Subject: Storage case for our 300 mm sensor wafer

We make a sensor wafer that travels through process tools and records what it meets. Between runs it needs a bench-top storage case that protects it, charges it and passes its records to a computer. We expect to sell 2,000 cases a year as a mid-priced accessory, so cost matters, but not above the wafer's safety.

The wafer follows SEMI M1: 300 ± 0.2 mm across and 0.775 mm thick. It is handled sensor face up. Power and data pass without contacts through a coil at the centre of that face, at 125 ± 10 kHz. The case's coil face must sit 1 to 4 mm from it and deliver at least 100 mW. Touch the sensor face only in its outer 3 mm, and the back only in its outer 8 mm. The wafer must not rattle when the case is carried or turned over.

Operators lift the wafer by its edge and need both hands free. The open case must therefore stand by itself within 750 x 400 mm, with the wafer within 5° of level. Shut, it goes on a shelf with room for 380 x 380 x 60 mm. It should weigh under 1 kg. Closing should take at most 30 N at the front edge, and releasing at most 10 N per finger. A 50 N pull at the middle of the front edge must not open it.

Power and data come through a USB-C socket, at 5 V and no more than 500 mA. Unplugged, the case should charge a wafer for at least 4 hours. It needs an on/off control and signs for charging, wafer and data link. Our service staff must be able to change the battery without exposing the wafer.

The case lives in a cleanroom at 10 to 40 °C, and is wiped with a damp cloth and blown with nitrogen. Operators should see whether a wafer is inside without opening it. Settling dust must stay out; it need not be gas-tight.

## Design

**What the wafer and the bench ask for**

The wafer weighs about 128 g (π × 15² × 0.0775 cm³ × 2.33 g/cm³), or 1.25 N. Support is easy; holding it gently at the rim, with a coil close above its centre, is the real task. The main load cases are the 50 N pull on the shut lid, the snap in closing, and the lid lying open on the bench.

**Where the coil goes and how the case opens**

1. *The coil and electronics sit on the lid.* The wafer's coil is on its upper face. A coil in the base would have to work through the wafer.

2. *The lid opens flat.* A lid propped at 100° saves bench length. But the lid and its module weigh an estimated 0.5 kg, with their centre only about 42 mm behind the hinge. A push of 5 N × 42 / 328 = 0.6 N at the top edge would drop them on the wafer. Opened flat, the case takes 660 x 335 mm, which fits. The lid turns 183° and stands on the module's skirt.

3. *The module is kept thin.* The hinge is then 33 mm above the bench and the far feet reach 18 mm below the rim plane, so the base slopes asin(15/273) = 3.1°. The cell is a 5 mm pouch. An 18 mm round cell would add 13 mm, making the shut case 64 mm high and the slope 5.9°; both fail.

**Holding a wafer by its rim**

4. *Eight hollow silicone cushions carry the back,* centred on a 147 mm radius. Four ribs under the lid, 148 to 149.2 mm from the axis, press on the face. With the rims together they squeeze the cushions 1 mm. A rigid ledge would be simpler, but the shells flex and the front rims may stand up to 1 mm apart. That lifts the front ribs about 0.8 mm, and a wafer on a rigid ledge would come loose.

5. *The pocket is 301 mm across,* 0.8 mm over the largest wafer. Above the wafer its wall flares at 24° to lead it in. Two rear corners open out for fingers or a gripper, with 8.5 mm between the wafer's back and the floor.

6. *The coil gap is set from the same ribs.* The coil head's face is 2.7 mm from the plane of their tips, so the gap follows the wafer when the cushions give.

**Shells that hinge and latch without extra parts**

7. *Both shells are clear polycarbonate, 2 mm thick.* The wafer shows around the module, and the material is tough enough for springy hooks. Acrylic is as clear but too brittle for them.

8. *The hinge is moulded in.* Two 4 mm bars on the lid snap into cradles on the base, under hooks that curl 1.3 mm past the bar's crown. A steel pin would be stronger, but it needs cross holes, side-moving tooling and another part.

9. *Each of the two catches is an arm on a knee.* The barb must bend 1 mm. On a rigid root, an arm about 2 mm thick, 9.4 mm wide and 14.2 mm long takes 3 × 2,300 × 6.3 / 14.2³ = 15 N, which is over the limit. The knee gives as well, and the estimate falls to 7 N. Barb and sill are raked 23°, so a pull draws them together.

10. *The 50 N pull* becomes 50 × 328 / 219 = 75 N at the catches, 37 N each. At the knee, 37 N × 7.4 mm / (8.9 × 2.6² / 6 mm³) = 27 MPa, about half of polycarbonate's yield stress.

**Keeping electronics out of the wafer's room**

11. *The coil head is a potted cup on a sealed flange.* A ferrite core and a 32-turn coil lie under epoxy. A 1.5 mm O-ring, squeezed 23%, seals the flange to the lid. Its four screws enter blind bosses from outside. At 35 µH with 47 nF, the coil resonates at 1 / (2π√(LC)) = 124 kHz.

12. *The module is a chassis, a board and a housing.* The screws that hold the coil head also hold the chassis, with the lid between. The board has two screws of its own and the housing carries no wires, so four screws expose the cell while the case stays shut.

13. *The housing's skirt doubles as the foot.* It stands 0.7 mm beyond the switch knob, and an 80 mm mouth leaves the USB plug free when the case is open.

**How each piece is made at 2,000 a year**

- Base and lid: injection moulded in polished tools. Thermoformed sheet would cost less in tooling but cannot form the pegs, hooks and catches. Clear tool access behind each hook and barb avoids side-moving cores.
- Housing, chassis and coil holder: injection moulded polycarbonate, with drafted walls and cored screw bosses.
- Cushions: moulded silicone with an even 1 mm wall, post-cured against outgassing.
- Core: pressed and fired MnZn ferrite, with no undercuts.
- Coil: self-bonding enamelled copper, wound on a mandrel.
- Potting: low-outgassing epoxy, poured into the level cup.
- Board: two-layer FR4, with parts on one side.
- Bought: 1,000 mAh protected cell, slide switch, three LEDs on nylon spacers, FKM O-ring and ten stainless thread-forming screws.

**Assembly, from the coil outwards**

1. Wash and bake the shells.
2. Bond core and coil into the holder, lead the wires through, pour and cure the epoxy. Fit the O-ring.
3. Solder the switch and LEDs to the board and tape on the cell.
4. Set the coil head in the lid from inside and the chassis from outside; drive four screws.
5. Thread the coil leads through the board, fix it with two screws and plug in coil and cell.
6. Close the housing with four screws.
7. Press the cushions on their pegs and snap the lid into the base.
8. Test the latches, charging and data.

**Check against the brief**

- Wafer fit: 0.7 mm of diametral clearance at its level for the largest wafer in a nominal pocket, or about 0.5 mm at 10 °C, since the pocket shrinks 68 × 10⁻⁶ × 301 × 10 = 0.2 mm from 20 °C; to be tested on moulded bases.
- Sensor face touched in the outer 3 mm: met, 2.6 mm with wafer and lid pushed opposite ways.
- Back touched in the outer 8 mm: met, 6.5 mm at worst.
- Coil gap 1 to 4 mm: met, 2.7 mm, plus about 0.1 mm of wafer sag.
- 125 ± 10 kHz: 124 kHz calculated; to be tested.
- 100 mW at the wafer: to be tested; estimate 140 mW.
- No rattle: to be tested. With the front rims 1 mm apart, the estimated preload is about 6 N, five times the wafer's weight, but most of it is at the hinge side. The front cushions keep only 0.1 to 0.25 mm of squeeze; if the wafer lifts there, the catches need less play.
- Open size, standing alone and slope: met, 660 x 335 mm and 3.1°.
- Shut size: met, 337 x 335 x 51 mm, or 52 mm with the front rims apart.
- Mass: met, 0.8 kg.
- Closing force: to be tested; about 20 N expected.
- Release force: to be tested; 7 N expected.
- 50 N pull: to be tested; 37 N per catch against an estimated capacity of 65 N.
- USB-C power, data and current: to be tested. Charging takes 215 mA and the coil at most 0.7 W / 3.3 V = 212 mA, leaving about 70 mA.
- 4 hours unplugged: to be tested. 1,000 mAh / (0.5 W / 3.3 V) gives 6.6 hours before other loads. At the coil's 0.7 W maximum it is 1,000 / 212 = 4.7 hours, so the other loads and the cell's ageing must be added up before release.
- Edge access: not met; there is room only in the two rear corners. They reach the edge about 130 mm or more behind the wafer's centre, so a grip there can't balance it. The base needs finger room at the front too, which isn't in the model yet.
- Control, signs and battery change: met, by the switch, three LEDs and the separate housing.
- Visible wafer: met, around the 212 mm module.
- Dust: to be tested; the 3.5 mm skirt overlap falls to 2.5 mm where the rims part.
- Temperature and cleaning: to be tested. Ketones and alkalis craze polycarbonate and must be kept away.
- Cost: not costed.

These weak spots stay open. Lifted off the bench, the open lid swings 14° past flat against its sockets. They bear an estimated 20 N at its edge, but not a hand forcing it with 45 N; the lid needs a stop farther from the hinge. About 130 N on the module would press the coil head onto the wafer; the lid's roof must be stiffened, or you must tell us the greatest load to expect. The catches are unguarded when the case is open and need guards on the lid, and opening takes two hands. The switch and lamps face the bench while the lid lies open. Whether these last two suit your operators is a question for you.

design.py (build123d, millimetres) builds the pieces and their assembly, and ends with product, the parts list, where each made piece names the folder of its shop programs. Its other words: bodies: what moves as one, the first standing still; joins: how the copies of a body hold; joints: a tree, each at 0 in the pose drawn; after: joints that move first; holds_by: the pair that keeps a setting, or hand, or load; lifted: off the floor for this move; stops: copies that meet at the end of a range; order: each copy with the way it comes from, and how far; show: about six seconds of the product at work; in_place: wound, tied or threaded where it sits; limbs: a latch, tab or flap that bends as part of its piece; carries: the load of its use; yearly: how many are made in a year; spec: the ratings, loads, sizes and flows of such a product; harnesses: wires and cables with their ends, holds and runs, cut to length.

FILE: design.py
"""Storage case for one 300 mm sensor wafer, with an inductive charging and data module on its lid."""
from math import asin, cos, degrees, radians, sin, tan

from build123d import *


# Both shells: origin on the wafer's axis, x away from the hinge, z = 0 where the rims meet, inside up.
WALL, RIB, DRAFT, BLEND, ROOT = 2, 1.2, 2, 1, 0.5
RIM_R, LOBE_R, BACK_X, LOBE_CORNER, LOBE_ROOT = 160, 180, -160.5, 14, 4.5
FRONT_ANGLE, FRONT_W, REAR_ANGLE, REAR_W = 44, 100, 137, 104
BACK_HALF, REAR_TIP = 118, 175
HINGE_X, HINGE_Y, BAR_D, BAR_L, CHEEK_T, CHEEK_R = -168, 95.5, 4, 20, 3, 3.5
PAST_FLAT = 13.8  # off the bench the lid swings on until its back meets the hinge sockets
PLAY, TAPER, LAND = 0.2, 0.2, 0.5  # running clearance; draft over a snap arm's length; flat on its barb
RIB_DRAFT, SHUT_OFF = 0.6, 3  # draft on ribs and pins, and where steel closes on steel
LATCH_ANGLE, LATCH_R, LATCH_W = 72, 165.6, 10.5  # LATCH_R: to the arm's outer face
LATCH_T, LATCH_BITE, LATCH_TIP, LATCH_FLEX = (1.7, 2.1), 1, 5.3, 6  # the arm at its barb and at its root
KNEE_Z, KNEE_T, RAMP, RAKE, LIFT = -15, 2.6, 42, 23, 0.3  # a pull draws the raked barb further in

# Base
WAFER_T, POCKET_D = 0.775, 301  # SEMI M1 wafer, 300 x 0.775
SEAT_Z, SQUEEZE = -1.5, 1  # the wafer lies on the cushions, and the shut lid presses it in
GUIDE_Z, GUIDE, LEDGE_Z, LEDGE = -1, 24, -6, 2.2  # over the wafer the wall flares to lead it in
PAD_R, PAD_W, PAD_ANGLES = 147, 8, (30.5, 57.5, 123, 145)
CUSHION_D, CUSHION_T, PEG_D, PEG_H = 6, 1, 4.2, 2  # the cushion is stretched over its peg
FLANGE, SKIRT_GAP = 3.5, 0.5
DECK_Z, FLOOR_Z, FOOT_Z, RECESS_Z = 3.5, -10, -16, -6
BAY_X, BAY_MOUTH, BAY_HALF = -151, (-120, 73), 88
RECESS_R, RECESS_INSET, RECESS_SIDES = 157, 9.5, ((-22, 22), (-26, 25))
FOOT_R, FOOT_ARCS = (91, 106), ((4, 125), (143.5, 216.5), (235, 356))
PANEL_R = (69.5, 75.5)
RING_D, RING_AT, RING_H = 22, (130, 71), 1.5
RIB_H, RIB_START, RIB_SIDES, CROSS_RIB_X = 3, 104, ((-38.5, 38.5), (-42, 52)), -138
HOOK_W, HOOK_T, HOOK_TIP, HOOK_TOP = 7.5, 1.6, 1.3, 5.5  # its tip curls past the bar's crown
SOCKET_Z, CRADLE_W, HORN_T = -17, 3.2, 3
WEB_T, GUSSET_T, GUSSET_Z, GUSSET_SPLAY, GUSSET_LS = 1.5, 1.8, -6.5, 19, (14.5, 14)
END_PLAYS = (PLAY, 0.8)  # one hinge locates the lid, the other floats
TAB_W, TAB_R, TAB_CURVE, WINDOW = 36, 174, 45, (3.7, 12.5)  # the window's inner edge stops a pinched catch

# Lid
SHOULDER_Z, ROOF_Z, CHANNEL_Z = -4, -10, -15
CONE_R, CONE_STEP = (123, 155), 2.5
HOLD_R, HOLD_INSET, HOLD_SIDES = 140, 8, ((-19, 19), (-24, 43))
KEEPER_R = 148
CHANNEL_R, CHANNEL_GAP = (79, 90.5), 27
KEYS = ((0, 109, 21, 16), (134, 102.5, 12, 27), (-134, 102.5, 12, 27))  # angle, radius, length, width
OPENING_D = 20

# Coil head and module, on the lid's axis and levels
HOLDER_D, HOLDER_T, POT_D, POT_Z = 54, 3.2, 26, -1  # the potting stands 2.7 off the wafer
BOSS_R, BOSS_D, BOSS_Z, DISH = 17.6, 4.8, -4, 0.7
SEAL_BORE, SEAL_CORD, GROOVE_W, GROOVE_H = 43, 1.5, 2.1, 1.15  # 23% squeeze
CORE_D, CORE_T, POLE_D, COIL_BORE, COIL_D, COIL_H, CORE_Z = 24, 1.5, 9, 9.8, 18, 2.5, -6
LEAD_X, LEAD_D, LEAD_PITCH, LEAD_SLOT = 7, 1, 2, 3  # each lead plugs its own hole against the resin
CHASSIS_D, BRIM_D, FENCE_R, FENCE_ARCS = 147, 212, 95, ((32, 98), (151, 209), (262, 328))
CUP_R, CUP_Z, HOUSING_Z, SKIRT_T, SKIRT_MOUTH, SPIGOT_PLAY = 70.5, -30, -33, 2.4, 80, 0.6
BOARD_SIDE, BOARD_CORNER = 108, 69
BOARD_T, BOARD_Z, BOARD_NOSE, BOARD_HOLE, FIXING_HOLE, WIRE_HOLE = 1.6, -20, 71.2, 3.4, 2.4, 9
POST_R, POST_D, WELL_D, FIXING_AT = 50, 6, 6.6, (-12, 55)
PORT_W, PORT_Z, NOSE_W = 9.7, -25.2, 13.4  # close round the USB Type-C socket and the board's nose
CONSOLE_X, COLLAR_H = 30, 0.8
SWITCH_Y, SWITCH, KNOB, THROW, KNOB_PLAY = 12, (4.4, 8.6, 4.7), (2, 2, 6), 2, 0.5
LUG_PITCH, LUG_HOLE, PIN_PITCH, PIN_HOLE, PIN_L = 8.2, 1.5, 2, 0.8, 3.3  # the switch's mounting
LAMP_YS, LAMP, LAMP_HOLE, LEG_PITCH, LEG_HOLE = (-2, -9, -16), (3, 5.2, 3.8), 3.2, 2.54, 0.9
SPACER_D, SPACER_H = 5, 4
CELL_AT, CELL = (-24, 0), (34, 52, 5)  # 503450 pouch with its protection board
SHORT_SCREW, SMALL_SCREW, LARGE_SCREW = (2.2, 6.5, 4.2, 1.8), (2.2, 8, 4.2, 1.8), (2.9, 9.5, 5.5, 2.4)  # d, length, head, head height
PILOT = 0.88  # mouth of a cored hole over the screw's diameter

KEEPER_Z = SQUEEZE - SEAT_Z - WAFER_T
CHASSIS_Z = ROOF_Z - 2 * WALL
BRIM_Z = CHANNEL_Z - WALL - 0.3
PARTS_Z = BOARD_Z - BOARD_T
LEAN = degrees(asin((FOOT_Z - WALL - HOUSING_Z) / (FOOT_R[1] - BLEND - HINGE_X)))  # open, the base hangs from the hinge
SHUT, WIDE_OPEN = LEAN + 180, LEAN - PAST_FLAT
LOBES = (FRONT_ANGLE, REAR_ANGLE)
UP = (Align.CENTER, Align.CENTER, Align.MIN)
DOWN = (Align.CENTER, Align.CENTER, Align.MAX)


def polar(r, angle, aside=0):
    a = radians(angle)
    return r * cos(a) - aside * sin(a), r * sin(a) + aside * cos(a)


def grown(plan, by):
    """The faces of a plan, wider by so much all round."""
    return [Face(f.outer_wire().offset_2d(by)) if by else f for f in plan.faces()]


def drafted(plan, z0, z1, grow=0, blend=0, draft=DRAFT, mode=Mode.ADD):
    """Extrudes a plan from z0 to z1 with draft, and rounds the far edge."""
    solids = []
    for face in grown(plan, grow):
        solid = Solid.extrude(face, (0, 0, abs(z1 - z0)))
        solid = solid.draft(solid.faces().filter_by(Plane.XY, reverse=True), Plane.XY, draft)
        solid = solid.fillet(blend, solid.faces().sort_by(Axis.Z)[-1].edges()) if blend else solid
        solids.append(Pos(Z=z0) * (solid if z1 > z0 else solid.mirror(Plane.XY)))
    add(solids, mode=mode)


def tapered(section, width, widest, draft=SHUT_OFF):
    """A section in the XZ plane, so wide at z = 0, with draft on its sides both ways from the level `widest`."""
    slope = tan(radians(draft))
    side = [(width / 2 + slope * (abs(widest) - abs(rise)), widest + rise) for rise in (-25, 0, 25)]
    with BuildPart(mode=Mode.PRIVATE) as body:
        with BuildSketch(Plane.YZ):
            Polygon(*side, *[(-y, z) for y, z in reversed(side)], align=None)
        extrude(amount=LOBE_R, both=True)
        extrude(section, width, both=True, mode=Mode.INTERSECT)
    return body.part


def upright(points):
    """A face through (x, z) points."""
    return Face(Wire.make_polygon([(x, 0, z) for x, z in points]))


def blend_last(z, radius):
    """Rounds the edges that the last feature left at level z."""
    fillet(edges(Select.LAST).filter_by_position(Axis.Z, z - 0.01, z + 0.01), radius)


def emboss(plan, z0, z1, mouth=WALL):
    """Sinks a hollow from the face at z0 to z1, with an even wall behind it."""
    wall = WALL if z1 > z0 else -WALL
    drafted(plan, z0 + wall, z1 + wall, WALL, ROOT + WALL)
    blend_last(z0 + wall, ROOT)
    drafted(plan, z0, z1, blend=BLEND, mode=Mode.SUBTRACT)
    blend_last(z0, mouth)


def revolved(points, mode=Mode.ADD):
    """Revolves a section of (r, z) points about the axis."""
    revolve(upright(points), Axis.Z, mode=mode)


def discs(d, places=((0, 0),)):
    with BuildSketch(mode=Mode.PRIVATE) as plan:
        with Locations(*places):
            Circle(d / 2)
    return plan.sketch


def oblongs(length, width, corner, places):
    with BuildSketch(mode=Mode.PRIVATE) as plan:
        with Locations(*places):
            RectangleRounded(length, width, corner)
    return plan.sketch


def arcs(radii, spans, corner=0):
    with BuildSketch(mode=Mode.PRIVATE) as plan:
        for start, end in spans:
            Polygon((0, 0), *[polar(3 * radii[1], a) for a in (start, (start + end) / 2, end)], align=None)
        Circle(radii[1], mode=Mode.INTERSECT)
        Circle(radii[0], mode=Mode.SUBTRACT)
        if corner:
            fillet(plan.vertices(), corner)
    return plan.sketch


def lanes(sides):
    """A strip along each of the four lobes, between two offsets from its middle line."""
    with BuildSketch(mode=Mode.PRIVATE) as plan:
        for angle, (right, left) in zip(LOBES, sides):
            with Locations(*[Rot(Z=s * angle) * Pos(RIM_R, s * (right + left) / 2) for s in (1, -1)]):
                Rectangle(RIM_R, left - right)
    return plan.sketch


def outline(rounded=True):
    """The lid's rim: a circle with two front lobes, two rear lobes and a straight back."""
    with BuildSketch(mode=Mode.PRIVATE) as plan:
        with Locations(Rot(Z=FRONT_ANGLE), Rot(Z=-FRONT_ANGLE)):
            Rectangle(2 * LOBE_R, FRONT_W, align=(Align.MIN, Align.CENTER))
        Circle(LOBE_R, mode=Mode.INTERSECT)
        rear = [polar(0, REAR_ANGLE, -REAR_W / 2), polar(REAR_TIP, REAR_ANGLE, -REAR_W / 2), (BACK_X, BACK_HALF)]
        Polygon(*rear, *[(x, -y) for x, y in reversed(rear)], align=None)
        with Locations(Rot(Z=180)):
            Circle(RIM_R)
        if rounded:
            fillet(plan.vertices().sort_by_distance((0, 0, 0))[6:], LOBE_CORNER)
            fillet(plan.vertices().sort_by_distance((0, 0, 0))[:6], LOBE_ROOT)
    return plan.sketch


def lobe_fields(sides, inner_r, inset):
    """A field on each lobe, from a circle out to near the rim."""
    with BuildSketch(mode=Mode.PRIVATE) as plan:
        add(lanes(sides))
        add(grown(outline(rounded=False), -inset), mode=Mode.INTERSECT)
        Circle(inner_r, mode=Mode.SUBTRACT)
        fillet(plan.vertices(), 2)
    return plan.sketch


HINGES = [Pos(HINGE_X, s * HINGE_Y) for s in (1, -1)]
LATCHES = [Rot(Z=s * LATCH_ANGLE) for s in (1, -1)]
BOSSES = [polar(BOSS_R, 45 + 90 * k) for k in range(4)]
POSTS = [polar(POST_R, 90 * k) for k in range(4)]
FIXINGS = [(FIXING_AT[0], s * FIXING_AT[1]) for s in (1, -1)]
LEADS = [(LEAD_X + s * LEAD_PITCH / 2, 0) for s in (1, -1)]
PADS = [Rot(Z=s * a) * Pos(PAD_R, 0) for a in PAD_ANGLES for s in (1, -1)]
LIP_R = RIM_R - WALL - SKIRT_GAP
SEAT_R = BAR_D / 2 + PLAY
HORN_X = -SEAT_R - HORN_T
REACH = BACK_X - FLANGE - HINGE_X
SILL_R = LATCH_R + PLAY
NOSE_R, NOSE_Z = SILL_R + LATCH_BITE, WALL + LIFT - (LATCH_BITE + PLAY) * tan(radians(RAKE))


def hinge_socket():
    """Two cradles for the bar, braced to the walls behind them, and between them a hook that snaps over it."""
    back, front, spread, lip = -SEAT_R - HOOK_T, REACH + TAPER, (BAR_L - CRADLE_W) / 2, FLANGE + 2 * WALL + SKIRT_GAP
    with BuildSketch(Plane.XZ, mode=Mode.PRIVATE) as cradle:
        Polygon((HORN_X, BAR_D / 2), (HORN_X - TAPER, SOCKET_Z), (SEAT_R, SOCKET_Z), (front, -WALL), (front, 0), (REACH, BAR_D / 2), align=None)
        Circle(SEAT_R, mode=Mode.SUBTRACT)
        Polygon((-SEAT_R, 0), (SEAT_R, 0), (SEAT_R + TAPER, BAR_D), (-SEAT_R - TAPER, BAR_D), align=None, mode=Mode.SUBTRACT)
    with BuildSketch(Plane.XZ, mode=Mode.PRIVATE) as hook:
        Polygon((back - TAPER, SOCKET_Z), (-SEAT_R - TAPER, SOCKET_Z), (-SEAT_R, 0), (HOOK_TIP + 0.05, 0), (HOOK_TIP, SEAT_R + LAND),
                (back + 1, HOOK_TOP), (back, HOOK_TOP), align=None)
        Circle(SEAT_R, mode=Mode.SUBTRACT)
    bridge = upright([(HORN_X - TAPER, SOCKET_Z), (-SEAT_R - ROOT, SOCKET_Z), (-SEAT_R - ROOT - TAPER, SOCKET_Z + WALL), (HORN_X, SOCKET_Z + WALL)])
    with BuildPart(mode=Mode.PRIVATE) as socket:
        add([tapered(hook.sketch, HOOK_W, SOCKET_Z), tapered(bridge, 2 * spread, 0)])
        for side, length in zip((1, -1), GUSSET_LS):
            gusset = upright([(0, -1), (-RIB, SOCKET_Z + WALL), (length, GUSSET_Z), (length - RIB, DECK_Z - 1), (lip, DECK_Z - 1), (lip, -1)])
            add(Pos(0, side * spread) * tapered(cradle.sketch, CRADLE_W, SOCKET_Z, RIB_DRAFT))
            add(Pos(REACH - 1, side * spread) * Rot(Z=side * GUSSET_SPLAY) * tapered(gusset, GUSSET_T, DECK_Z, RIB_DRAFT))
    return socket.part


def latch_tab():
    """A thumb plate with a bead along its curved edge."""
    with BuildPart(mode=Mode.PRIVATE) as tab:
        with BuildSketch(mode=Mode.PRIVATE) as plan:
            with Locations((TAB_R - TAB_CURVE, 0)):
                Circle(TAB_CURVE)
            with Locations((LIP_R, 0)):
                Rectangle(TAB_CURVE, TAB_W, align=(Align.MIN, Align.CENTER), mode=Mode.INTERSECT)
            fillet(plan.vertices().filter_by_position(Axis.X, RIM_R, TAB_R - 1), 2)
        drafted(plan.sketch, -WALL, RING_H, blend=0.5)
        drafted(discs(2 * (TAB_CURVE - WALL), [(TAB_R - TAB_CURVE, 0)]), RING_H, 0, mode=Mode.SUBTRACT)
    return tab.part


def make_base():
    rim, flare = outline(), tan(radians(GUIDE))
    socket, tab = hinge_socket(), latch_tab()
    with BuildPart() as base:
        # flange, and the raised deck that the lid's skirt fits over
        drafted(rim, -WALL, 0, FLANGE)
        drafted(rim, 0, DECK_Z, LIP_R - RIM_R, 1.5)
        drafted(rim, -WALL, DECK_Z - WALL, LIP_R - RIM_R - WALL, mode=Mode.SUBTRACT)
        # stepped wafer pocket with a flared mouth, and finger room in its two back corners
        with BuildSketch(mode=Mode.PRIVATE) as pocket:
            Circle(POCKET_D / 2)
            Polygon(BAY_MOUTH, (BAY_X, BAY_HALF), (BAY_X, -BAY_HALF), (BAY_MOUTH[0], -BAY_MOUTH[1]), align=None)
            fillet([v for v in pocket.vertices() if v.X < 0], 4.5)
        drafted(pocket.sketch, DECK_Z - WALL, LEDGE_Z - WALL, WALL + 0.8, BLEND, draft=7)
        drafted(pocket.sketch, DECK_Z, GUIDE_Z, (DECK_Z - GUIDE_Z) * flare, draft=GUIDE, mode=Mode.SUBTRACT)
        blend_last(DECK_Z, BLEND)
        drafted(pocket.sketch, GUIDE_Z, LEDGE_Z, mode=Mode.SUBTRACT)
        lower = Sketch(grown(pocket.sketch, -LEDGE))
        emboss(lower, LEDGE_Z, FLOOR_Z, mouth=0.3)
        # lobe recesses, feet and centre panel
        emboss(lobe_fields(RECESS_SIDES, RECESS_R, RECESS_INSET), DECK_Z, RECESS_Z)
        emboss(arcs(FOOT_R, FOOT_ARCS, 2), FLOOR_Z, FOOT_Z)
        revolved([(0, FLOOR_Z), (PANEL_R[1] + 1.4 * WALL, FLOOR_Z), (PANEL_R[0] + 0.4 * WALL, FOOT_Z - WALL), (0, FOOT_Z - WALL)])
        revolved([(0, FLOOR_Z), (PANEL_R[1], FLOOR_Z), (PANEL_R[0], FOOT_Z), (0, FOOT_Z)], Mode.SUBTRACT)
        # floor ribs and rings
        with BuildSketch(mode=Mode.PRIVATE) as ribs:
            with Locations(*[Rot(Z=s * a) * Pos(RIB_START, s * y) for a, ys in zip(LOBES, RIB_SIDES) for y in ys for s in (1, -1)]):
                Rectangle(50, RIB, align=(Align.MIN, Align.CENTER))
            with Locations((CROSS_RIB_X, 0)):
                Rectangle(RIB, POCKET_D)
            Circle(POCKET_D / 2, mode=Mode.INTERSECT)
            add(grown(lower, ROOT), mode=Mode.INTERSECT)
        drafted(ribs.sketch, FLOOR_Z - 0.2, FLOOR_Z + RIB_H)
        rings = [polar(RING_AT[0], s * RING_AT[1]) for s in (1, -1)]
        drafted(discs(RING_D, rings), FLOOR_Z, FLOOR_Z + RING_H)
        drafted(discs(RING_D - 2 * RIB, rings), FLOOR_Z + RING_H, FLOOR_Z, mode=Mode.SUBTRACT)
        # eight cored pads under the wafer's edge, each with a peg for a cushion
        drafted(oblongs(CUSHION_D, PAD_W, 2.5, [at * Pos(-ROOT, 0) for at in PADS]), FLOOR_Z - 0.2, LEDGE_Z)
        drafted(oblongs(CUSHION_D, PAD_W - 2 * WALL, BLEND, [at * Pos(WALL - ROOT, 0) for at in PADS]), FLOOR_Z - WALL, LEDGE_Z - WALL, mode=Mode.SUBTRACT)
        drafted(discs(PEG_D, PADS), LEDGE_Z, LEDGE_Z + PEG_H, blend=ROOT, draft=RIB_DRAFT)
        # hinge sockets, and latch tabs with a window and a raked sill for each catch
        add([HINGES[0] * socket, HINGES[1] * socket.mirror(Plane.XZ)])
        sill = upright([(LATCH_R, -WALL), (NOSE_R + PLAY, (LATCH_BITE + 2 * PLAY) * tan(radians(RAKE)) - WALL), (NOSE_R + 1, -WALL)])
        groove = tapered(sill, WINDOW[1], -WALL)
        with Locations(*LATCHES):
            add(tab)
            add(groove, mode=Mode.SUBTRACT)
        drafted(oblongs(*WINDOW, 0.5, [at * Pos(SILL_R - WINDOW[0] / 2, 0) for at in LATCHES]), 0, -WALL, mode=Mode.SUBTRACT)
    return base.part


def make_cushion():
    """A hollow dome of 50 Shore A silicone, drawn free."""
    height = SEAT_Z - LEDGE_Z
    with BuildPart() as cushion:
        with BuildSketch(Plane.XZ):
            SlotOverall(2 * height, CUSHION_D, rotation=90)
            SlotOverall(2 * (height - CUSHION_T), CUSHION_D - 2 * CUSHION_T, rotation=90, mode=Mode.SUBTRACT)
            Rectangle(CUSHION_D, 2 * height, align=Align.MIN, mode=Mode.INTERSECT)
        revolve(axis=Axis.Z)
    return cushion.part


def lid_form(inset):
    """The lid's outside (inset 0) or inside: flat over the lobes, a cone and a stepped shoulder between them."""
    roof, shoulder, step = ROOF_Z - WALL + inset, SHOULDER_Z - WALL + inset, CONE_R[1] - inset
    with BuildPart(mode=Mode.PRIVATE) as scallops:
        revolved([(CONE_R[0], roof), (step, shoulder - CONE_STEP), (step + ROOT, shoulder), (2 * RIM_R, shoulder), (2 * RIM_R, roof)])
        drafted(lanes([(1 + inset - w / 2, w / 2 - inset - 1) for w in (FRONT_W, REAR_W)]), shoulder, roof, draft=8, mode=Mode.SUBTRACT)
    with BuildPart(mode=Mode.PRIVATE) as form:
        drafted(outline(), 0, roof, -inset, BLEND + WALL - inset)
        add(scallops.part, mode=Mode.SUBTRACT)
    return form.part


def hinge_bar(end_play):
    """A bar between two cheeks, and two webs that tie the skirt behind them to the hold-down."""
    skirt, length = BACK_X - HINGE_X + WALL / 2, BAR_L + 2 * end_play + CHEEK_T
    with BuildSketch(Plane.XZ, mode=Mode.PRIVATE) as section:
        Polygon((skirt, 0), (0, 0), polar(CHEEK_R, -135), (skirt, ROOF_Z), align=None)
        Circle(CHEEK_R)
    cheek = tapered(section.sketch, CHEEK_T, 0, 1)
    hold = skirt + HOLD_INSET
    web = tapered(upright([(skirt, SHOULDER_Z), (skirt, ROOF_Z), (hold - WALL, ROOF_Z), (hold, SHOULDER_Z)]), WEB_T, ROOF_Z, RIB_DRAFT)
    with BuildPart(mode=Mode.PRIVATE) as knuckle:
        Cylinder(BAR_D / 2, length, rotation=(90, 0, 0))
        with GridLocations(0, length, 1, 2):
            add(cheek)
        with GridLocations(0, BAR_L + CHEEK_T, 1, 2):
            add(web)
    return knuckle.part


def catch():
    """A springy arm on a stiff knee, with a ramped and raked barb that snaps under the base's tab."""
    leg, root, inner = RIM_R + TAPER, KNEE_Z + KNEE_T, LATCH_R - LATCH_T[0]
    land = NOSE_Z + 3 * LAND
    with BuildSketch(Plane.XZ, mode=Mode.PRIVATE) as section:
        Polygon((RIM_R - 1, 0), (RIM_R - 1, SHOULDER_Z - 1), (leg - KNEE_T - TAPER, SHOULDER_Z - 1), (leg - KNEE_T, KNEE_Z), (LATCH_R - TAPER, KNEE_Z),
                (LATCH_R, WALL + LIFT), (NOSE_R, NOSE_Z), (NOSE_R, land), (NOSE_R - (LATCH_TIP - land) * tan(radians(RAMP)), LATCH_TIP), (inner + 0.1, LATCH_TIP),
                (inner, 0), (LATCH_R - TAPER - LATCH_T[1], root), (leg, root), (RIM_R + 0.05, 0), align=None)
        fillet([v for v in section.vertices() if v.Y < root + 0.1], BLEND)
    return tapered(section.sketch, LATCH_W, 0)


def make_lid():
    holds = lobe_fields(HOLD_SIDES, HOLD_R, HOLD_INSET)
    hook, knuckles = catch(), [at * hinge_bar(play) for at, play in zip(HINGES, END_PLAYS)]
    with BuildPart() as lid:
        add(lid_form(0))
        add(lid_form(WALL), mode=Mode.SUBTRACT)
        # four hold-downs, each with a rounded keeper rib that presses the wafer's edge onto the cushions
        emboss(holds, ROOF_Z - WALL, SHOULDER_Z - WALL)
        with BuildSketch(mode=Mode.PRIVATE) as keepers:
            add(grown(holds, -1.5))
            Circle(KEEPER_R + RIB, mode=Mode.INTERSECT)
            Circle(KEEPER_R, mode=Mode.SUBTRACT)
            fillet(keepers.vertices(), ROOT)
        drafted(keepers.sketch, SHOULDER_Z, KEEPER_Z, blend=0.4, draft=RIB_DRAFT)
        # ring channel and three keys
        with BuildSketch(mode=Mode.PRIVATE) as channel:
            Circle(CHANNEL_R[1])
            Circle(CHANNEL_R[0], mode=Mode.SUBTRACT)
            Rectangle(RIM_R, CHANNEL_GAP, align=(Align.MIN, Align.CENTER), mode=Mode.SUBTRACT)
            for angle, r, length, width in KEYS:
                with Locations(Rot(Z=angle) * Pos(r, 0)):
                    Rectangle(length, width)
            fillet(channel.vertices(), 2)
        emboss(channel.sketch, ROOF_Z, CHANNEL_Z)
        # openings for the coil's leads and the holder's bosses
        with Locations((0, 0, ROOF_Z)):
            Hole(OPENING_D / 2, WALL)
            with Locations(*BOSSES):
                Hole(BOSS_D / 2 + PLAY, WALL)
        # ramped catches and hinge bars
        with Locations(*LATCHES):
            add(hook)
        add(knuckles)
    return lid.part


def make_coil_holder():
    top, pot, seal = ROOF_Z + HOLDER_T, POT_D / 2, (SEAL_BORE + SEAL_CORD) / 2
    with BuildPart() as holder:
        drafted(discs(HOLDER_D), ROOF_Z, top, blend=BLEND)
        revolved([(pot, top), (seal, top), (seal - 1, top - DISH), (pot, top - DISH)], Mode.SUBTRACT)
        # cup for the coil, cored from below, with a key for the core's slot and a hole for each lead
        drafted(discs(POT_D + 3), top - DISH, POT_Z, blend=ROOT)
        drafted(discs(POT_D), POT_Z, CORE_Z, mode=Mode.SUBTRACT)
        drafted(discs(CORE_D), ROOF_Z, CORE_Z - WALL, blend=ROOT, mode=Mode.SUBTRACT)
        drafted(oblongs(3, LEAD_SLOT - 2 * PLAY, ROOT, [(CORE_D / 2, 0)]), CORE_Z, CORE_Z + RIB)
        drafted(discs(LEAD_D, LEADS), CORE_Z - WALL, CORE_Z, draft=RIB_DRAFT, mode=Mode.SUBTRACT)
        # O-ring groove
        revolved([(seal - GROOVE_W / 2, ROOF_Z), (seal + GROOVE_W / 2, ROOF_Z), (seal + GROOVE_W / 2, ROOF_Z + GROOVE_H), (seal - GROOVE_W / 2, ROOF_Z + GROOVE_H)], Mode.SUBTRACT)
        # blind screw bosses, which also centre it in the lid
        drafted(discs(BOSS_D, BOSSES), top - DISH, BOSS_Z, blend=BLEND)
        drafted(discs(BOSS_D, BOSSES), ROOF_Z, ROOF_Z - WALL + PLAY)
        drafted(discs(PILOT * SMALL_SCREW[0], BOSSES), ROOF_Z - WALL, BOSS_Z - 1.4, draft=RIB_DRAFT, mode=Mode.SUBTRACT)
    return holder.part


def make_core():
    with BuildPart() as core:
        Cylinder(CORE_D / 2, CORE_T, align=UP)
        Box(CORE_D, LEAD_SLOT, 2 * CORE_T, align=(Align.MIN, Align.CENTER, Align.CENTER), mode=Mode.SUBTRACT)  # for the wire's ends and their splices
        Cylinder(POLE_D / 2, CORE_T + COIL_H, align=UP)
    return core.part


def make_coil():
    with BuildPart() as coil:
        Cylinder(COIL_D / 2, COIL_H, align=UP)
        Hole(COIL_BORE / 2)
    return coil.part


def make_potting():
    inserts = [make_core(), Pos(Z=CORE_T) * make_coil(), Pos(Z=-CORE_Z) * make_coil_holder()]
    with BuildPart() as potting:
        drafted(discs(POT_D), POT_Z - CORE_Z, 0)
        add(inserts, mode=Mode.SUBTRACT)
    return potting.part


def make_chassis():
    with BuildPart() as chassis:
        drafted(discs(CHASSIS_D), BRIM_Z + PLAY, CHASSIS_Z + WALL, blend=BLEND)
        drafted(discs(CHASSIS_D - 2 * WALL), BRIM_Z + PLAY, CHASSIS_Z, blend=0.5, mode=Mode.SUBTRACT)
        # four posts for the housing's screws, two for the board's
        for d, screw, places in ((POST_D, LARGE_SCREW, POSTS), (BOSS_D, SHORT_SCREW, FIXINGS)):
            drafted(discs(d, places), CHASSIS_Z, BOARD_Z, draft=1)
            blend_last(CHASSIS_Z, ROOT)
            drafted(discs(PILOT * screw[0], places), BOARD_Z, CHASSIS_Z + 0.6, draft=RIB_DRAFT, mode=Mode.SUBTRACT)
        with Locations((0, 0, CHASSIS_Z)):
            with Locations(*BOSSES):
                Hole(SMALL_SCREW[0] / 2 + PLAY)
            with Locations((LEAD_X, 0)):
                Hole(WIRE_HOLE / 2)
    return chassis.part


def make_housing():
    floor, slot = CUP_Z + WALL, (KNOB[0] + 2 * KNOB_PLAY, KNOB[1] + THROW + 2 * KNOB_PLAY)
    with BuildPart() as housing:
        # brim, with a skirt that the open lid stands on, cut away for the USB plug
        drafted(discs(BRIM_D), BRIM_Z, HOUSING_Z, blend=ROOT)
        with BuildSketch(mode=Mode.PRIVATE) as yard:
            Circle(BRIM_D / 2 - SKIRT_T + ROOT)
            Rectangle(BRIM_D, SKIRT_MOUTH, align=(Align.MIN, Align.CENTER))
        drafted(yard.sketch, HOUSING_Z, BRIM_Z - WALL, blend=ROOT, mode=Mode.SUBTRACT)
        emboss(discs(2 * CUP_R), BRIM_Z, floor, mouth=BLEND)
        # spigot round the chassis
        spigot = CHASSIS_D / 2 + SPIGOT_PLAY
        revolved([(spigot, BRIM_Z), (spigot + RIB + TAPER, BRIM_Z), (spigot + RIB, BRIM_Z + WALL), (spigot + 0.05, BRIM_Z + WALL)])
        # three fences that carry the lid's roof
        with BuildSketch(mode=Mode.PRIVATE) as fences:
            add(arcs((FENCE_R, BRIM_D / 2 - 0.5), FENCE_ARCS))
            add(grown(arcs((CUP_R, BRIM_D / 2 - 0.5), FENCE_ARCS), -1.5), mode=Mode.SUBTRACT)
        drafted(fences.sketch, BRIM_Z, ROOF_Z - WALL, draft=1)
        # screw wells, which clamp the board
        drafted(discs(WELL_D + 3, POSTS), floor, PARTS_Z, blend=BLEND)
        blend_last(floor, ROOT)
        drafted(discs(WELL_D, POSTS), CUP_Z, PARTS_Z - WALL, mode=Mode.SUBTRACT)
        # holes for screws, lamps and knob; a collar keeps wiped liquid out of the knob's slot
        drafted(oblongs(slot[0] + 2 * RIB, slot[1] + 2 * RIB, BLEND, [(CONSOLE_X, SWITCH_Y)]), CUP_Z, CUP_Z - COLLAR_H)
        with BuildSketch():
            with Locations(*POSTS):
                Circle(BOARD_HOLE / 2)
            with Locations(*[(CONSOLE_X, y) for y in LAMP_YS]):
                Circle(LAMP_HOLE / 2)
            with Locations((CONSOLE_X, SWITCH_Y)):
                Rectangle(*slot)
        extrude(amount=HOUSING_Z, mode=Mode.SUBTRACT)
        # corners that cage the cell
        with BuildSketch(mode=Mode.PRIVATE) as corners:
            with Locations(CELL_AT):
                Rectangle(CELL[0] + 1 + 2 * RIB, CELL[1] + 1 + 2 * RIB)
                Rectangle(CELL[0] + 1, CELL[1] + 1, mode=Mode.SUBTRACT)
                Rectangle(2 * CELL[0], CELL[1] - 12, mode=Mode.SUBTRACT)
                Rectangle(CELL[0] - 12, 2 * CELL[1], mode=Mode.SUBTRACT)
        drafted(corners.sketch, floor, floor + RIB_H, draft=1)
        # stepped notch for the board's nose and the USB socket
        for width, level in ((NOSE_W, PARTS_Z - PLAY), (PORT_W, PORT_Z)):
            drafted(oblongs(4.6, width, 0.5, [(CUP_R, 0)]), BRIM_Z, level, draft=SHUT_OFF, mode=Mode.SUBTRACT)
    return housing.part


def make_board():
    with BuildPart() as board:
        with BuildSketch():
            Rectangle(BOARD_SIDE, BOARD_SIDE, rotation=45)
            with Locations((BOARD_NOSE, 0)):
                Rectangle(BOARD_CORNER + BOARD_NOSE, 2 * BOARD_CORNER, align=(Align.MAX, Align.CENTER), mode=Mode.INTERSECT)
        extrude(amount=BOARD_T)
        with Locations(*POSTS):
            Hole(BOARD_HOLE / 2)
        with Locations(*FIXINGS):
            Hole(FIXING_HOLE / 2)
        with Locations((LEAD_X, 0)):
            Hole(WIRE_HOLE / 2)
        with Locations((CONSOLE_X, -SWITCH_Y)), GridLocations(0, LUG_PITCH, 1, 2):
            Hole(LUG_HOLE / 2)
        with Locations((CONSOLE_X, -SWITCH_Y)), GridLocations(0, PIN_PITCH, 1, 3):
            Hole(PIN_HOLE / 2)
        with Locations(*[(CONSOLE_X, -y) for y in LAMP_YS]), GridLocations(LEG_PITCH, 0, 2, 1):
            Hole(LEG_HOLE / 2)
    return board.part


def make_cell():
    with BuildPart() as cell:
        Box(*CELL, align=UP)
        fillet(cell.edges().filter_by(Axis.Y), BLEND)
    return cell.part


def make_switch():
    with BuildPart() as switch:
        Box(*SWITCH, align=UP)
        with GridLocations(0, LUG_PITCH, 1, 2):
            Box(1.2, 0.4, PIN_L, align=DOWN)
        with GridLocations(0, PIN_PITCH, 1, 3):
            Box(0.3, 0.5, PIN_L, align=DOWN)
    return switch.part


def make_switch_knob():
    with BuildPart() as knob:
        Box(*KNOB, align=UP)
    return knob.part


def make_lamp():
    with BuildPart() as lamp:
        Cylinder(LAMP[0] / 2, LAMP[1], align=UP)
        fillet(lamp.edges().sort_by(Axis.Z)[-1], 1.4)
        Cylinder(LAMP[2] / 2, 1, align=UP)
        with GridLocations(LEG_PITCH, 0, 2, 1):
            Box(0.5, 0.5, SPACER_H + PIN_L, align=DOWN)
    return lamp.part


def make_lamp_spacer():
    with BuildPart() as spacer:
        Cylinder(SPACER_D / 2, SPACER_H, align=UP)
        with GridLocations(LEG_PITCH, 0, 2, 1):
            Hole(LEG_HOLE / 2)
    return spacer.part


def make_o_ring():
    with BuildPart() as ring:
        Torus((SEAL_BORE + SEAL_CORD) / 2, SEAL_CORD / 2)
    return ring.part


def make_screw(d, length, head_d, head_h):
    with BuildPart() as screw:
        Cylinder(head_d / 2, head_h, align=UP)
        fillet(screw.edges().sort_by(Axis.Z)[-1], 0.45 * head_h)
        revolved([(0, 0), (d / 2, 0), (d / 2, 0.8 * d - length), (0.1 * d, -length), (0, -length)])
        with Locations(Pos(Z=head_h), Pos(Z=head_h) * Rot(Z=90)):
            Box(d, d / 4, head_h, mode=Mode.SUBTRACT)
    return screw.part


BASE = Location((0, 0, -HOUSING_Z), (0, LEAN, 0)) * Pos(-HINGE_X, 0)
LID = Location((HINGE_X, 0, -HOUSING_Z), (0, 0, 180))
FLIP = Rot(X=180)

if __name__ == "__main__":
    short_screw, small_screw, large_screw = make_screw(*SHORT_SCREW), make_screw(*SMALL_SCREW), make_screw(*LARGE_SCREW)
    cushion, spacer = make_cushion(), make_lamp_spacer()
    assembly = Compound(children=[
        BASE * make_base(),  # Base-1
        *[BASE * at * Pos(Z=LEDGE_Z) * cushion for at in PADS],  # Cushion
        LID * make_lid(),  # Lid-1
        LID * make_coil_holder(),  # Coil holder-1
        LID * Pos(Z=ROOF_Z + GROOVE_H / 2) * make_o_ring(),  # O-ring-1
        LID * Pos(Z=CORE_Z) * make_core(),  # Ferrite core-1
        LID * Pos(Z=CORE_Z + CORE_T) * make_coil(),  # Coil-1
        LID * Pos(Z=CORE_Z) * make_potting(),  # Potting-1
        LID * make_chassis(),  # Chassis-1
        *[LID * Pos(*at, CHASSIS_Z) * FLIP * small_screw for at in BOSSES],  # Holder screw
        LID * Pos(Z=BOARD_Z) * FLIP * make_board(),  # Board-1
        *[LID * Pos(*at, PARTS_Z) * FLIP * short_screw for at in FIXINGS],  # Board screw
        LID * Pos(CONSOLE_X, SWITCH_Y, PARTS_Z) * FLIP * make_switch(),  # Switch-1
        LID * Pos(CONSOLE_X, SWITCH_Y + THROW / 2, PARTS_Z - SWITCH[2]) * FLIP * make_switch_knob(),  # Switch knob-1
        *[LID * Pos(CONSOLE_X, y, PARTS_Z) * FLIP * spacer for y in LAMP_YS],  # LED spacer
        LID * Pos(CONSOLE_X, LAMP_YS[0], PARTS_Z - SPACER_H) * FLIP * make_lamp(),  # Charge LED-1
        LID * Pos(CONSOLE_X, LAMP_YS[1], PARTS_Z - SPACER_H) * FLIP * make_lamp(),  # Wafer LED-1
        LID * Pos(CONSOLE_X, LAMP_YS[2], PARTS_Z - SPACER_H) * FLIP * make_lamp(),  # Link LED-1
        LID * Pos(*CELL_AT, PARTS_Z) * FLIP * make_cell(),  # Cell-1
        LID * make_housing(),  # Housing-1
        *[LID * Pos(*at, PARTS_Z - WALL) * FLIP * large_screw for at in POSTS],  # Housing screw
    ])


def on(frame, *point):
    return list((frame * Pos(*point)).position)


def way(frame, *direction):
    return list(Vector(on(frame, *direction)) - frame.position)


def copies(name, count=4):
    return [f"{name}-{k + 1}" for k in range(count)]


def latch_limb(name, at):
    root = KNEE_Z + KNEE_T + BLEND
    arm = split(split(catch(), Plane.XY.offset(root)), Plane.YZ.offset(RIM_R + 1))
    box = (at * arm).bounding_box()
    return {"name": name, "of": "Lid-1", "box": [list(box.min), list(box.max)],
            "at": on(LID * at, LATCH_R - TAPER - LATCH_T[1] / 2, 0, root - BLEND), "axis": way(LID * at, 0, -1, 0), "range": [0, LATCH_FLEX]}


CATCHES = ("near catch", "far catch")
PINCHED, SNAPPED = dict.fromkeys(CATCHES, LATCH_FLEX), dict.fromkeys(CATCHES, 0)
LAMPS = ["Charge LED-1", "Wafer LED-1", "Link LED-1"]
CUSHIONS, SPACERS, BOARD_SCREWS = copies("Cushion", len(PADS)), copies("LED spacer", len(LAMPS)), copies("Board screw", len(FIXINGS))
ABOVE, BELOW = [0, 0, 1], [0, 0, -1]
LED = "T-1 LED, 3 mm, 2 V, leads cut to 7 mm"
SLIDE_SWITCH = "slide switch SPDT 8.6 x 4.4, 30 V 0.3 A, with detent"
product = {
    "name": "Sensor wafer storage case",
    "yearly": 2000,
    "pieces": {
        "Base": {"folder": "base", "material": "PC", "finish": "clear"},
        "Cushion": {"folder": "cushion", "material": "silicone", "finish": "clear"},
        "Lid": {"folder": "lid", "material": "PC", "finish": "clear"},
        "Coil holder": {"folder": "coil_holder", "material": "PC", "finish": "#8a8088 plastic"},
        "Ferrite core": {"folder": "core", "material": "ceramic ferrite MnZn", "finish": "#303032 plastic"},
        "Coil": {"folder": "coil", "material": "copper winding", "finish": "copper"},
        "Potting": {"folder": "potting", "material": "cast epoxy", "finish": "#c9a552 plastic"},
        "Chassis": {"folder": "chassis", "material": "PC", "finish": "#020550 plastic"},
        "Housing": {"folder": "housing", "material": "PC", "finish": "#b0a4a6 plastic"},
        "Board": {"folder": "board", "material": "FR4", "finish": "green plastic"},
        "O-ring": {"bought": "ORING 43x1.5", "material": "rubber FKM"},
        "Holder screw": {"bought": "TAPPING 2.2x8", "material": "stainless steel 304"},
        "Board screw": {"bought": "TAPPING 2.2x6.5", "material": "stainless steel 304"},
        "Housing screw": {"bought": "TAPPING 2.9x9.5", "material": "stainless steel 304"},
        "Switch": {"bought": SLIDE_SWITCH, "finish": "zinc steel", "grams": 0.5},
        "Switch knob": {"bought": SLIDE_SWITCH, "finish": "black plastic", "grams": 0.1},
        "Charge LED": {"bought": LED, "finish": "red plastic"},
        "Wafer LED": {"bought": LED, "finish": "green plastic"},
        "Link LED": {"bought": LED, "finish": "yellow plastic"},
        "LED spacer": {"bought": "nylon spacer 5 x 4, two holes at 2.54", "material": "PA6", "finish": "white plastic", "grams": 0.1},
        "Cell": {"bought": "lithium polymer cell 503450, 3.7 V 1000 mAh, with protection board and 10k thermistor", "finish": "aluminium", "grams": 19},
    },
    "bodies": {
        "base": ["Base-1", *CUSHIONS],
        "lid": ["Lid-1", "Coil holder-1", "O-ring-1", "Ferrite core-1", "Coil-1", "Potting-1", "Chassis-1", "Board-1", "Switch-1", "Cell-1", "Housing-1",
                *LAMPS, *SPACERS, *BOARD_SCREWS, *copies("Holder screw"), *copies("Housing screw")],
        "knob": ["Switch knob-1"],
    },
    "joins": [["Ferrite core-1", "Coil holder-1", "glue"], ["Coil-1", "Ferrite core-1", "glue"],
              *[["Potting-1", part, "glue"] for part in ("Coil holder-1", "Ferrite core-1", "Coil-1")],
              *[[part, "Board-1", "solder"] for part in ("Switch-1", *LAMPS)],
              *[[cushion, "Base-1", "press"] for cushion in CUSHIONS],
              ["Cell-1", "Board-1", "glue"],  # double-sided tape
              ["Lid-1", "Base-1", "snap"]],  # the hooks snap over the hinge bars, which still turn
    "joints": [
        {"name": "lid", "type": "hinge", "on": "base", "moves": "lid", "at": on(BASE, HINGE_X, 0, 0), "axis": [0, 1, 0], "range": [WIDE_OPEN, SHUT],
         "lifted": True,  # only below 0, where the bench would stop it
         "after": PINCHED,  # only to open; in shutting, the ramps bend the catches
         "holds_by": "hand"},
        {"name": "power", "type": "slide", "on": "lid", "moves": "knob", "at": on(LID, CONSOLE_X, SWITCH_Y, CUP_Z), "axis": way(LID, 0, -1, 0),
         "range": [0, THROW], "holds_by": ["Switch knob-1", "Switch-1"]},
    ],
    "stops": [{"joint": "lid", "at": at, "between": ["Lid-1", "Base-1"]} for at in (WIDE_OPEN, SHUT)],
    "limbs": [latch_limb(name, at) for name, at in zip(CATCHES, LATCHES)],
    "harnesses": [
        {"name": "Coil leads", "after": "@electronics",  # they are spliced to the coil inside the potting, and are threaded as each piece goes on
         "ends": {"coil": {"on": "Coil-1", "by": "lead", "at": on(LID, LEAD_X, 0, CORE_Z - WALL), "out": BELOW, "row": [1, 0, 0], "pitch": LEAD_PITCH},
                  "plug": {"board": "Board-1", "ref": "J3", "fitted_in_place": True}},
         "runs": [["coil", 47, on(LID, LEAD_X, 0, PARTS_Z), on(LID, LEAD_X, 8, PARTS_Z - 3), "plug"]],
         "wires": [["COIL", "coil.1", "plug.1", "AWG28 silicone white", 0.5], ["TANK", "coil.2", "plug.2", "AWG28 silicone blue", 0.5]]},
        {"name": "Cell leads", "after": "@electronics",
         "ends": {"cell": {"on": "Cell-1", "by": "lead", "at": on(LID, CELL_AT[0] - 7, -CELL[1] / 2, PARTS_Z - CELL[2] / 2),
                           "out": way(LID, 0, -1, 0), "row": [1, 0, 0], "pitch": 1.2},
                  "plug": {"board": "Board-1", "ref": "J2"}},
         "runs": [["cell", 66, "plug"]],
         "wires": [["VBAT", "cell.1", "plug.1", "AWG28 silicone red", 0.3], ["NTC", "cell.2", "plug.2", "AWG28 silicone yellow", 0.01],
                   ["GND", "cell.3", "plug.3", "AWG28 silicone black", 0.3]]},
    ],
    "order": [
        {"group": "lid", "steps": [
            {"group": "coil head", "steps": [
                {"put": ["Coil holder-1"]},
                {"put": ["Ferrite core-1"], "from": ABOVE, "travel": 15},
                {"put": ["Coil-1"], "from": ABOVE, "travel": 15},
                {"put": ["Potting-1"], "in_place": "poured"},
                {"put": ["O-ring-1"], "from": BELOW, "travel": 10}]},
            {"group": "electronics", "steps": [
                {"put": ["Board-1"]},
                {"put": ["Switch-1", "Switch knob-1"], "from": BELOW, "travel": 15},
                {"put": SPACERS, "from": BELOW, "travel": 15},
                {"put": LAMPS, "from": BELOW, "travel": 15},
                {"put": ["Cell-1"], "from": BELOW, "travel": 15}]},
            {"put": ["Lid-1"]},
            {"put": ["@coil head"], "from": ABOVE, "travel": 25},
            {"put": ["Chassis-1"], "from": BELOW, "travel": 20},
            {"put": copies("Holder screw"), "from": BELOW, "travel": 20},
            {"put": ["@electronics"], "from": BELOW, "travel": 20},
            {"put": BOARD_SCREWS, "from": BELOW, "travel": 20},
            {"put": ["Housing-1"], "from": BELOW, "travel": 30},
            {"put": copies("Housing screw"), "from": BELOW, "travel": 25}]},
        {"put": ["Base-1"]},
        {"put": CUSHIONS, "from": way(BASE, 0, 0, 1), "travel": 15},
        {"put": ["@lid"], "from": way(BASE, 0, 0, 1), "travel": 50},
    ],
    "show": [{"move": {"lid": SHUT - 1.3}, "seconds": 2}, {"move": PINCHED, "seconds": 0.1}, {"move": {"lid": SHUT}, "seconds": 0.2}, {"move": SNAPPED, "seconds": 0.1},
             {"move": {"power": THROW}, "seconds": 0.3}, {"light": True, "seconds": 1.4}, {"move": PINCHED, "seconds": 0.3}, {"move": {"lid": SHUT - 10}, "seconds": 0.3},
             {"move": {"lid": 0, **SNAPPED}, "seconds": 1.6}],
    "carries": [{"on": CUSHIONS, "newtons": 1.3}],  # one wafer
    "spec": {"wafer": 300, "volts": 5, "watts": 2.5, "range_c": [10, 40], "grams": 800,
             "mates": [["Base-1", "wafer pocket 300", on(BASE, 0, 0, SEAT_Z), way(BASE, 0, 0, 1)], ["Board-1", "USB-C"]]},
}
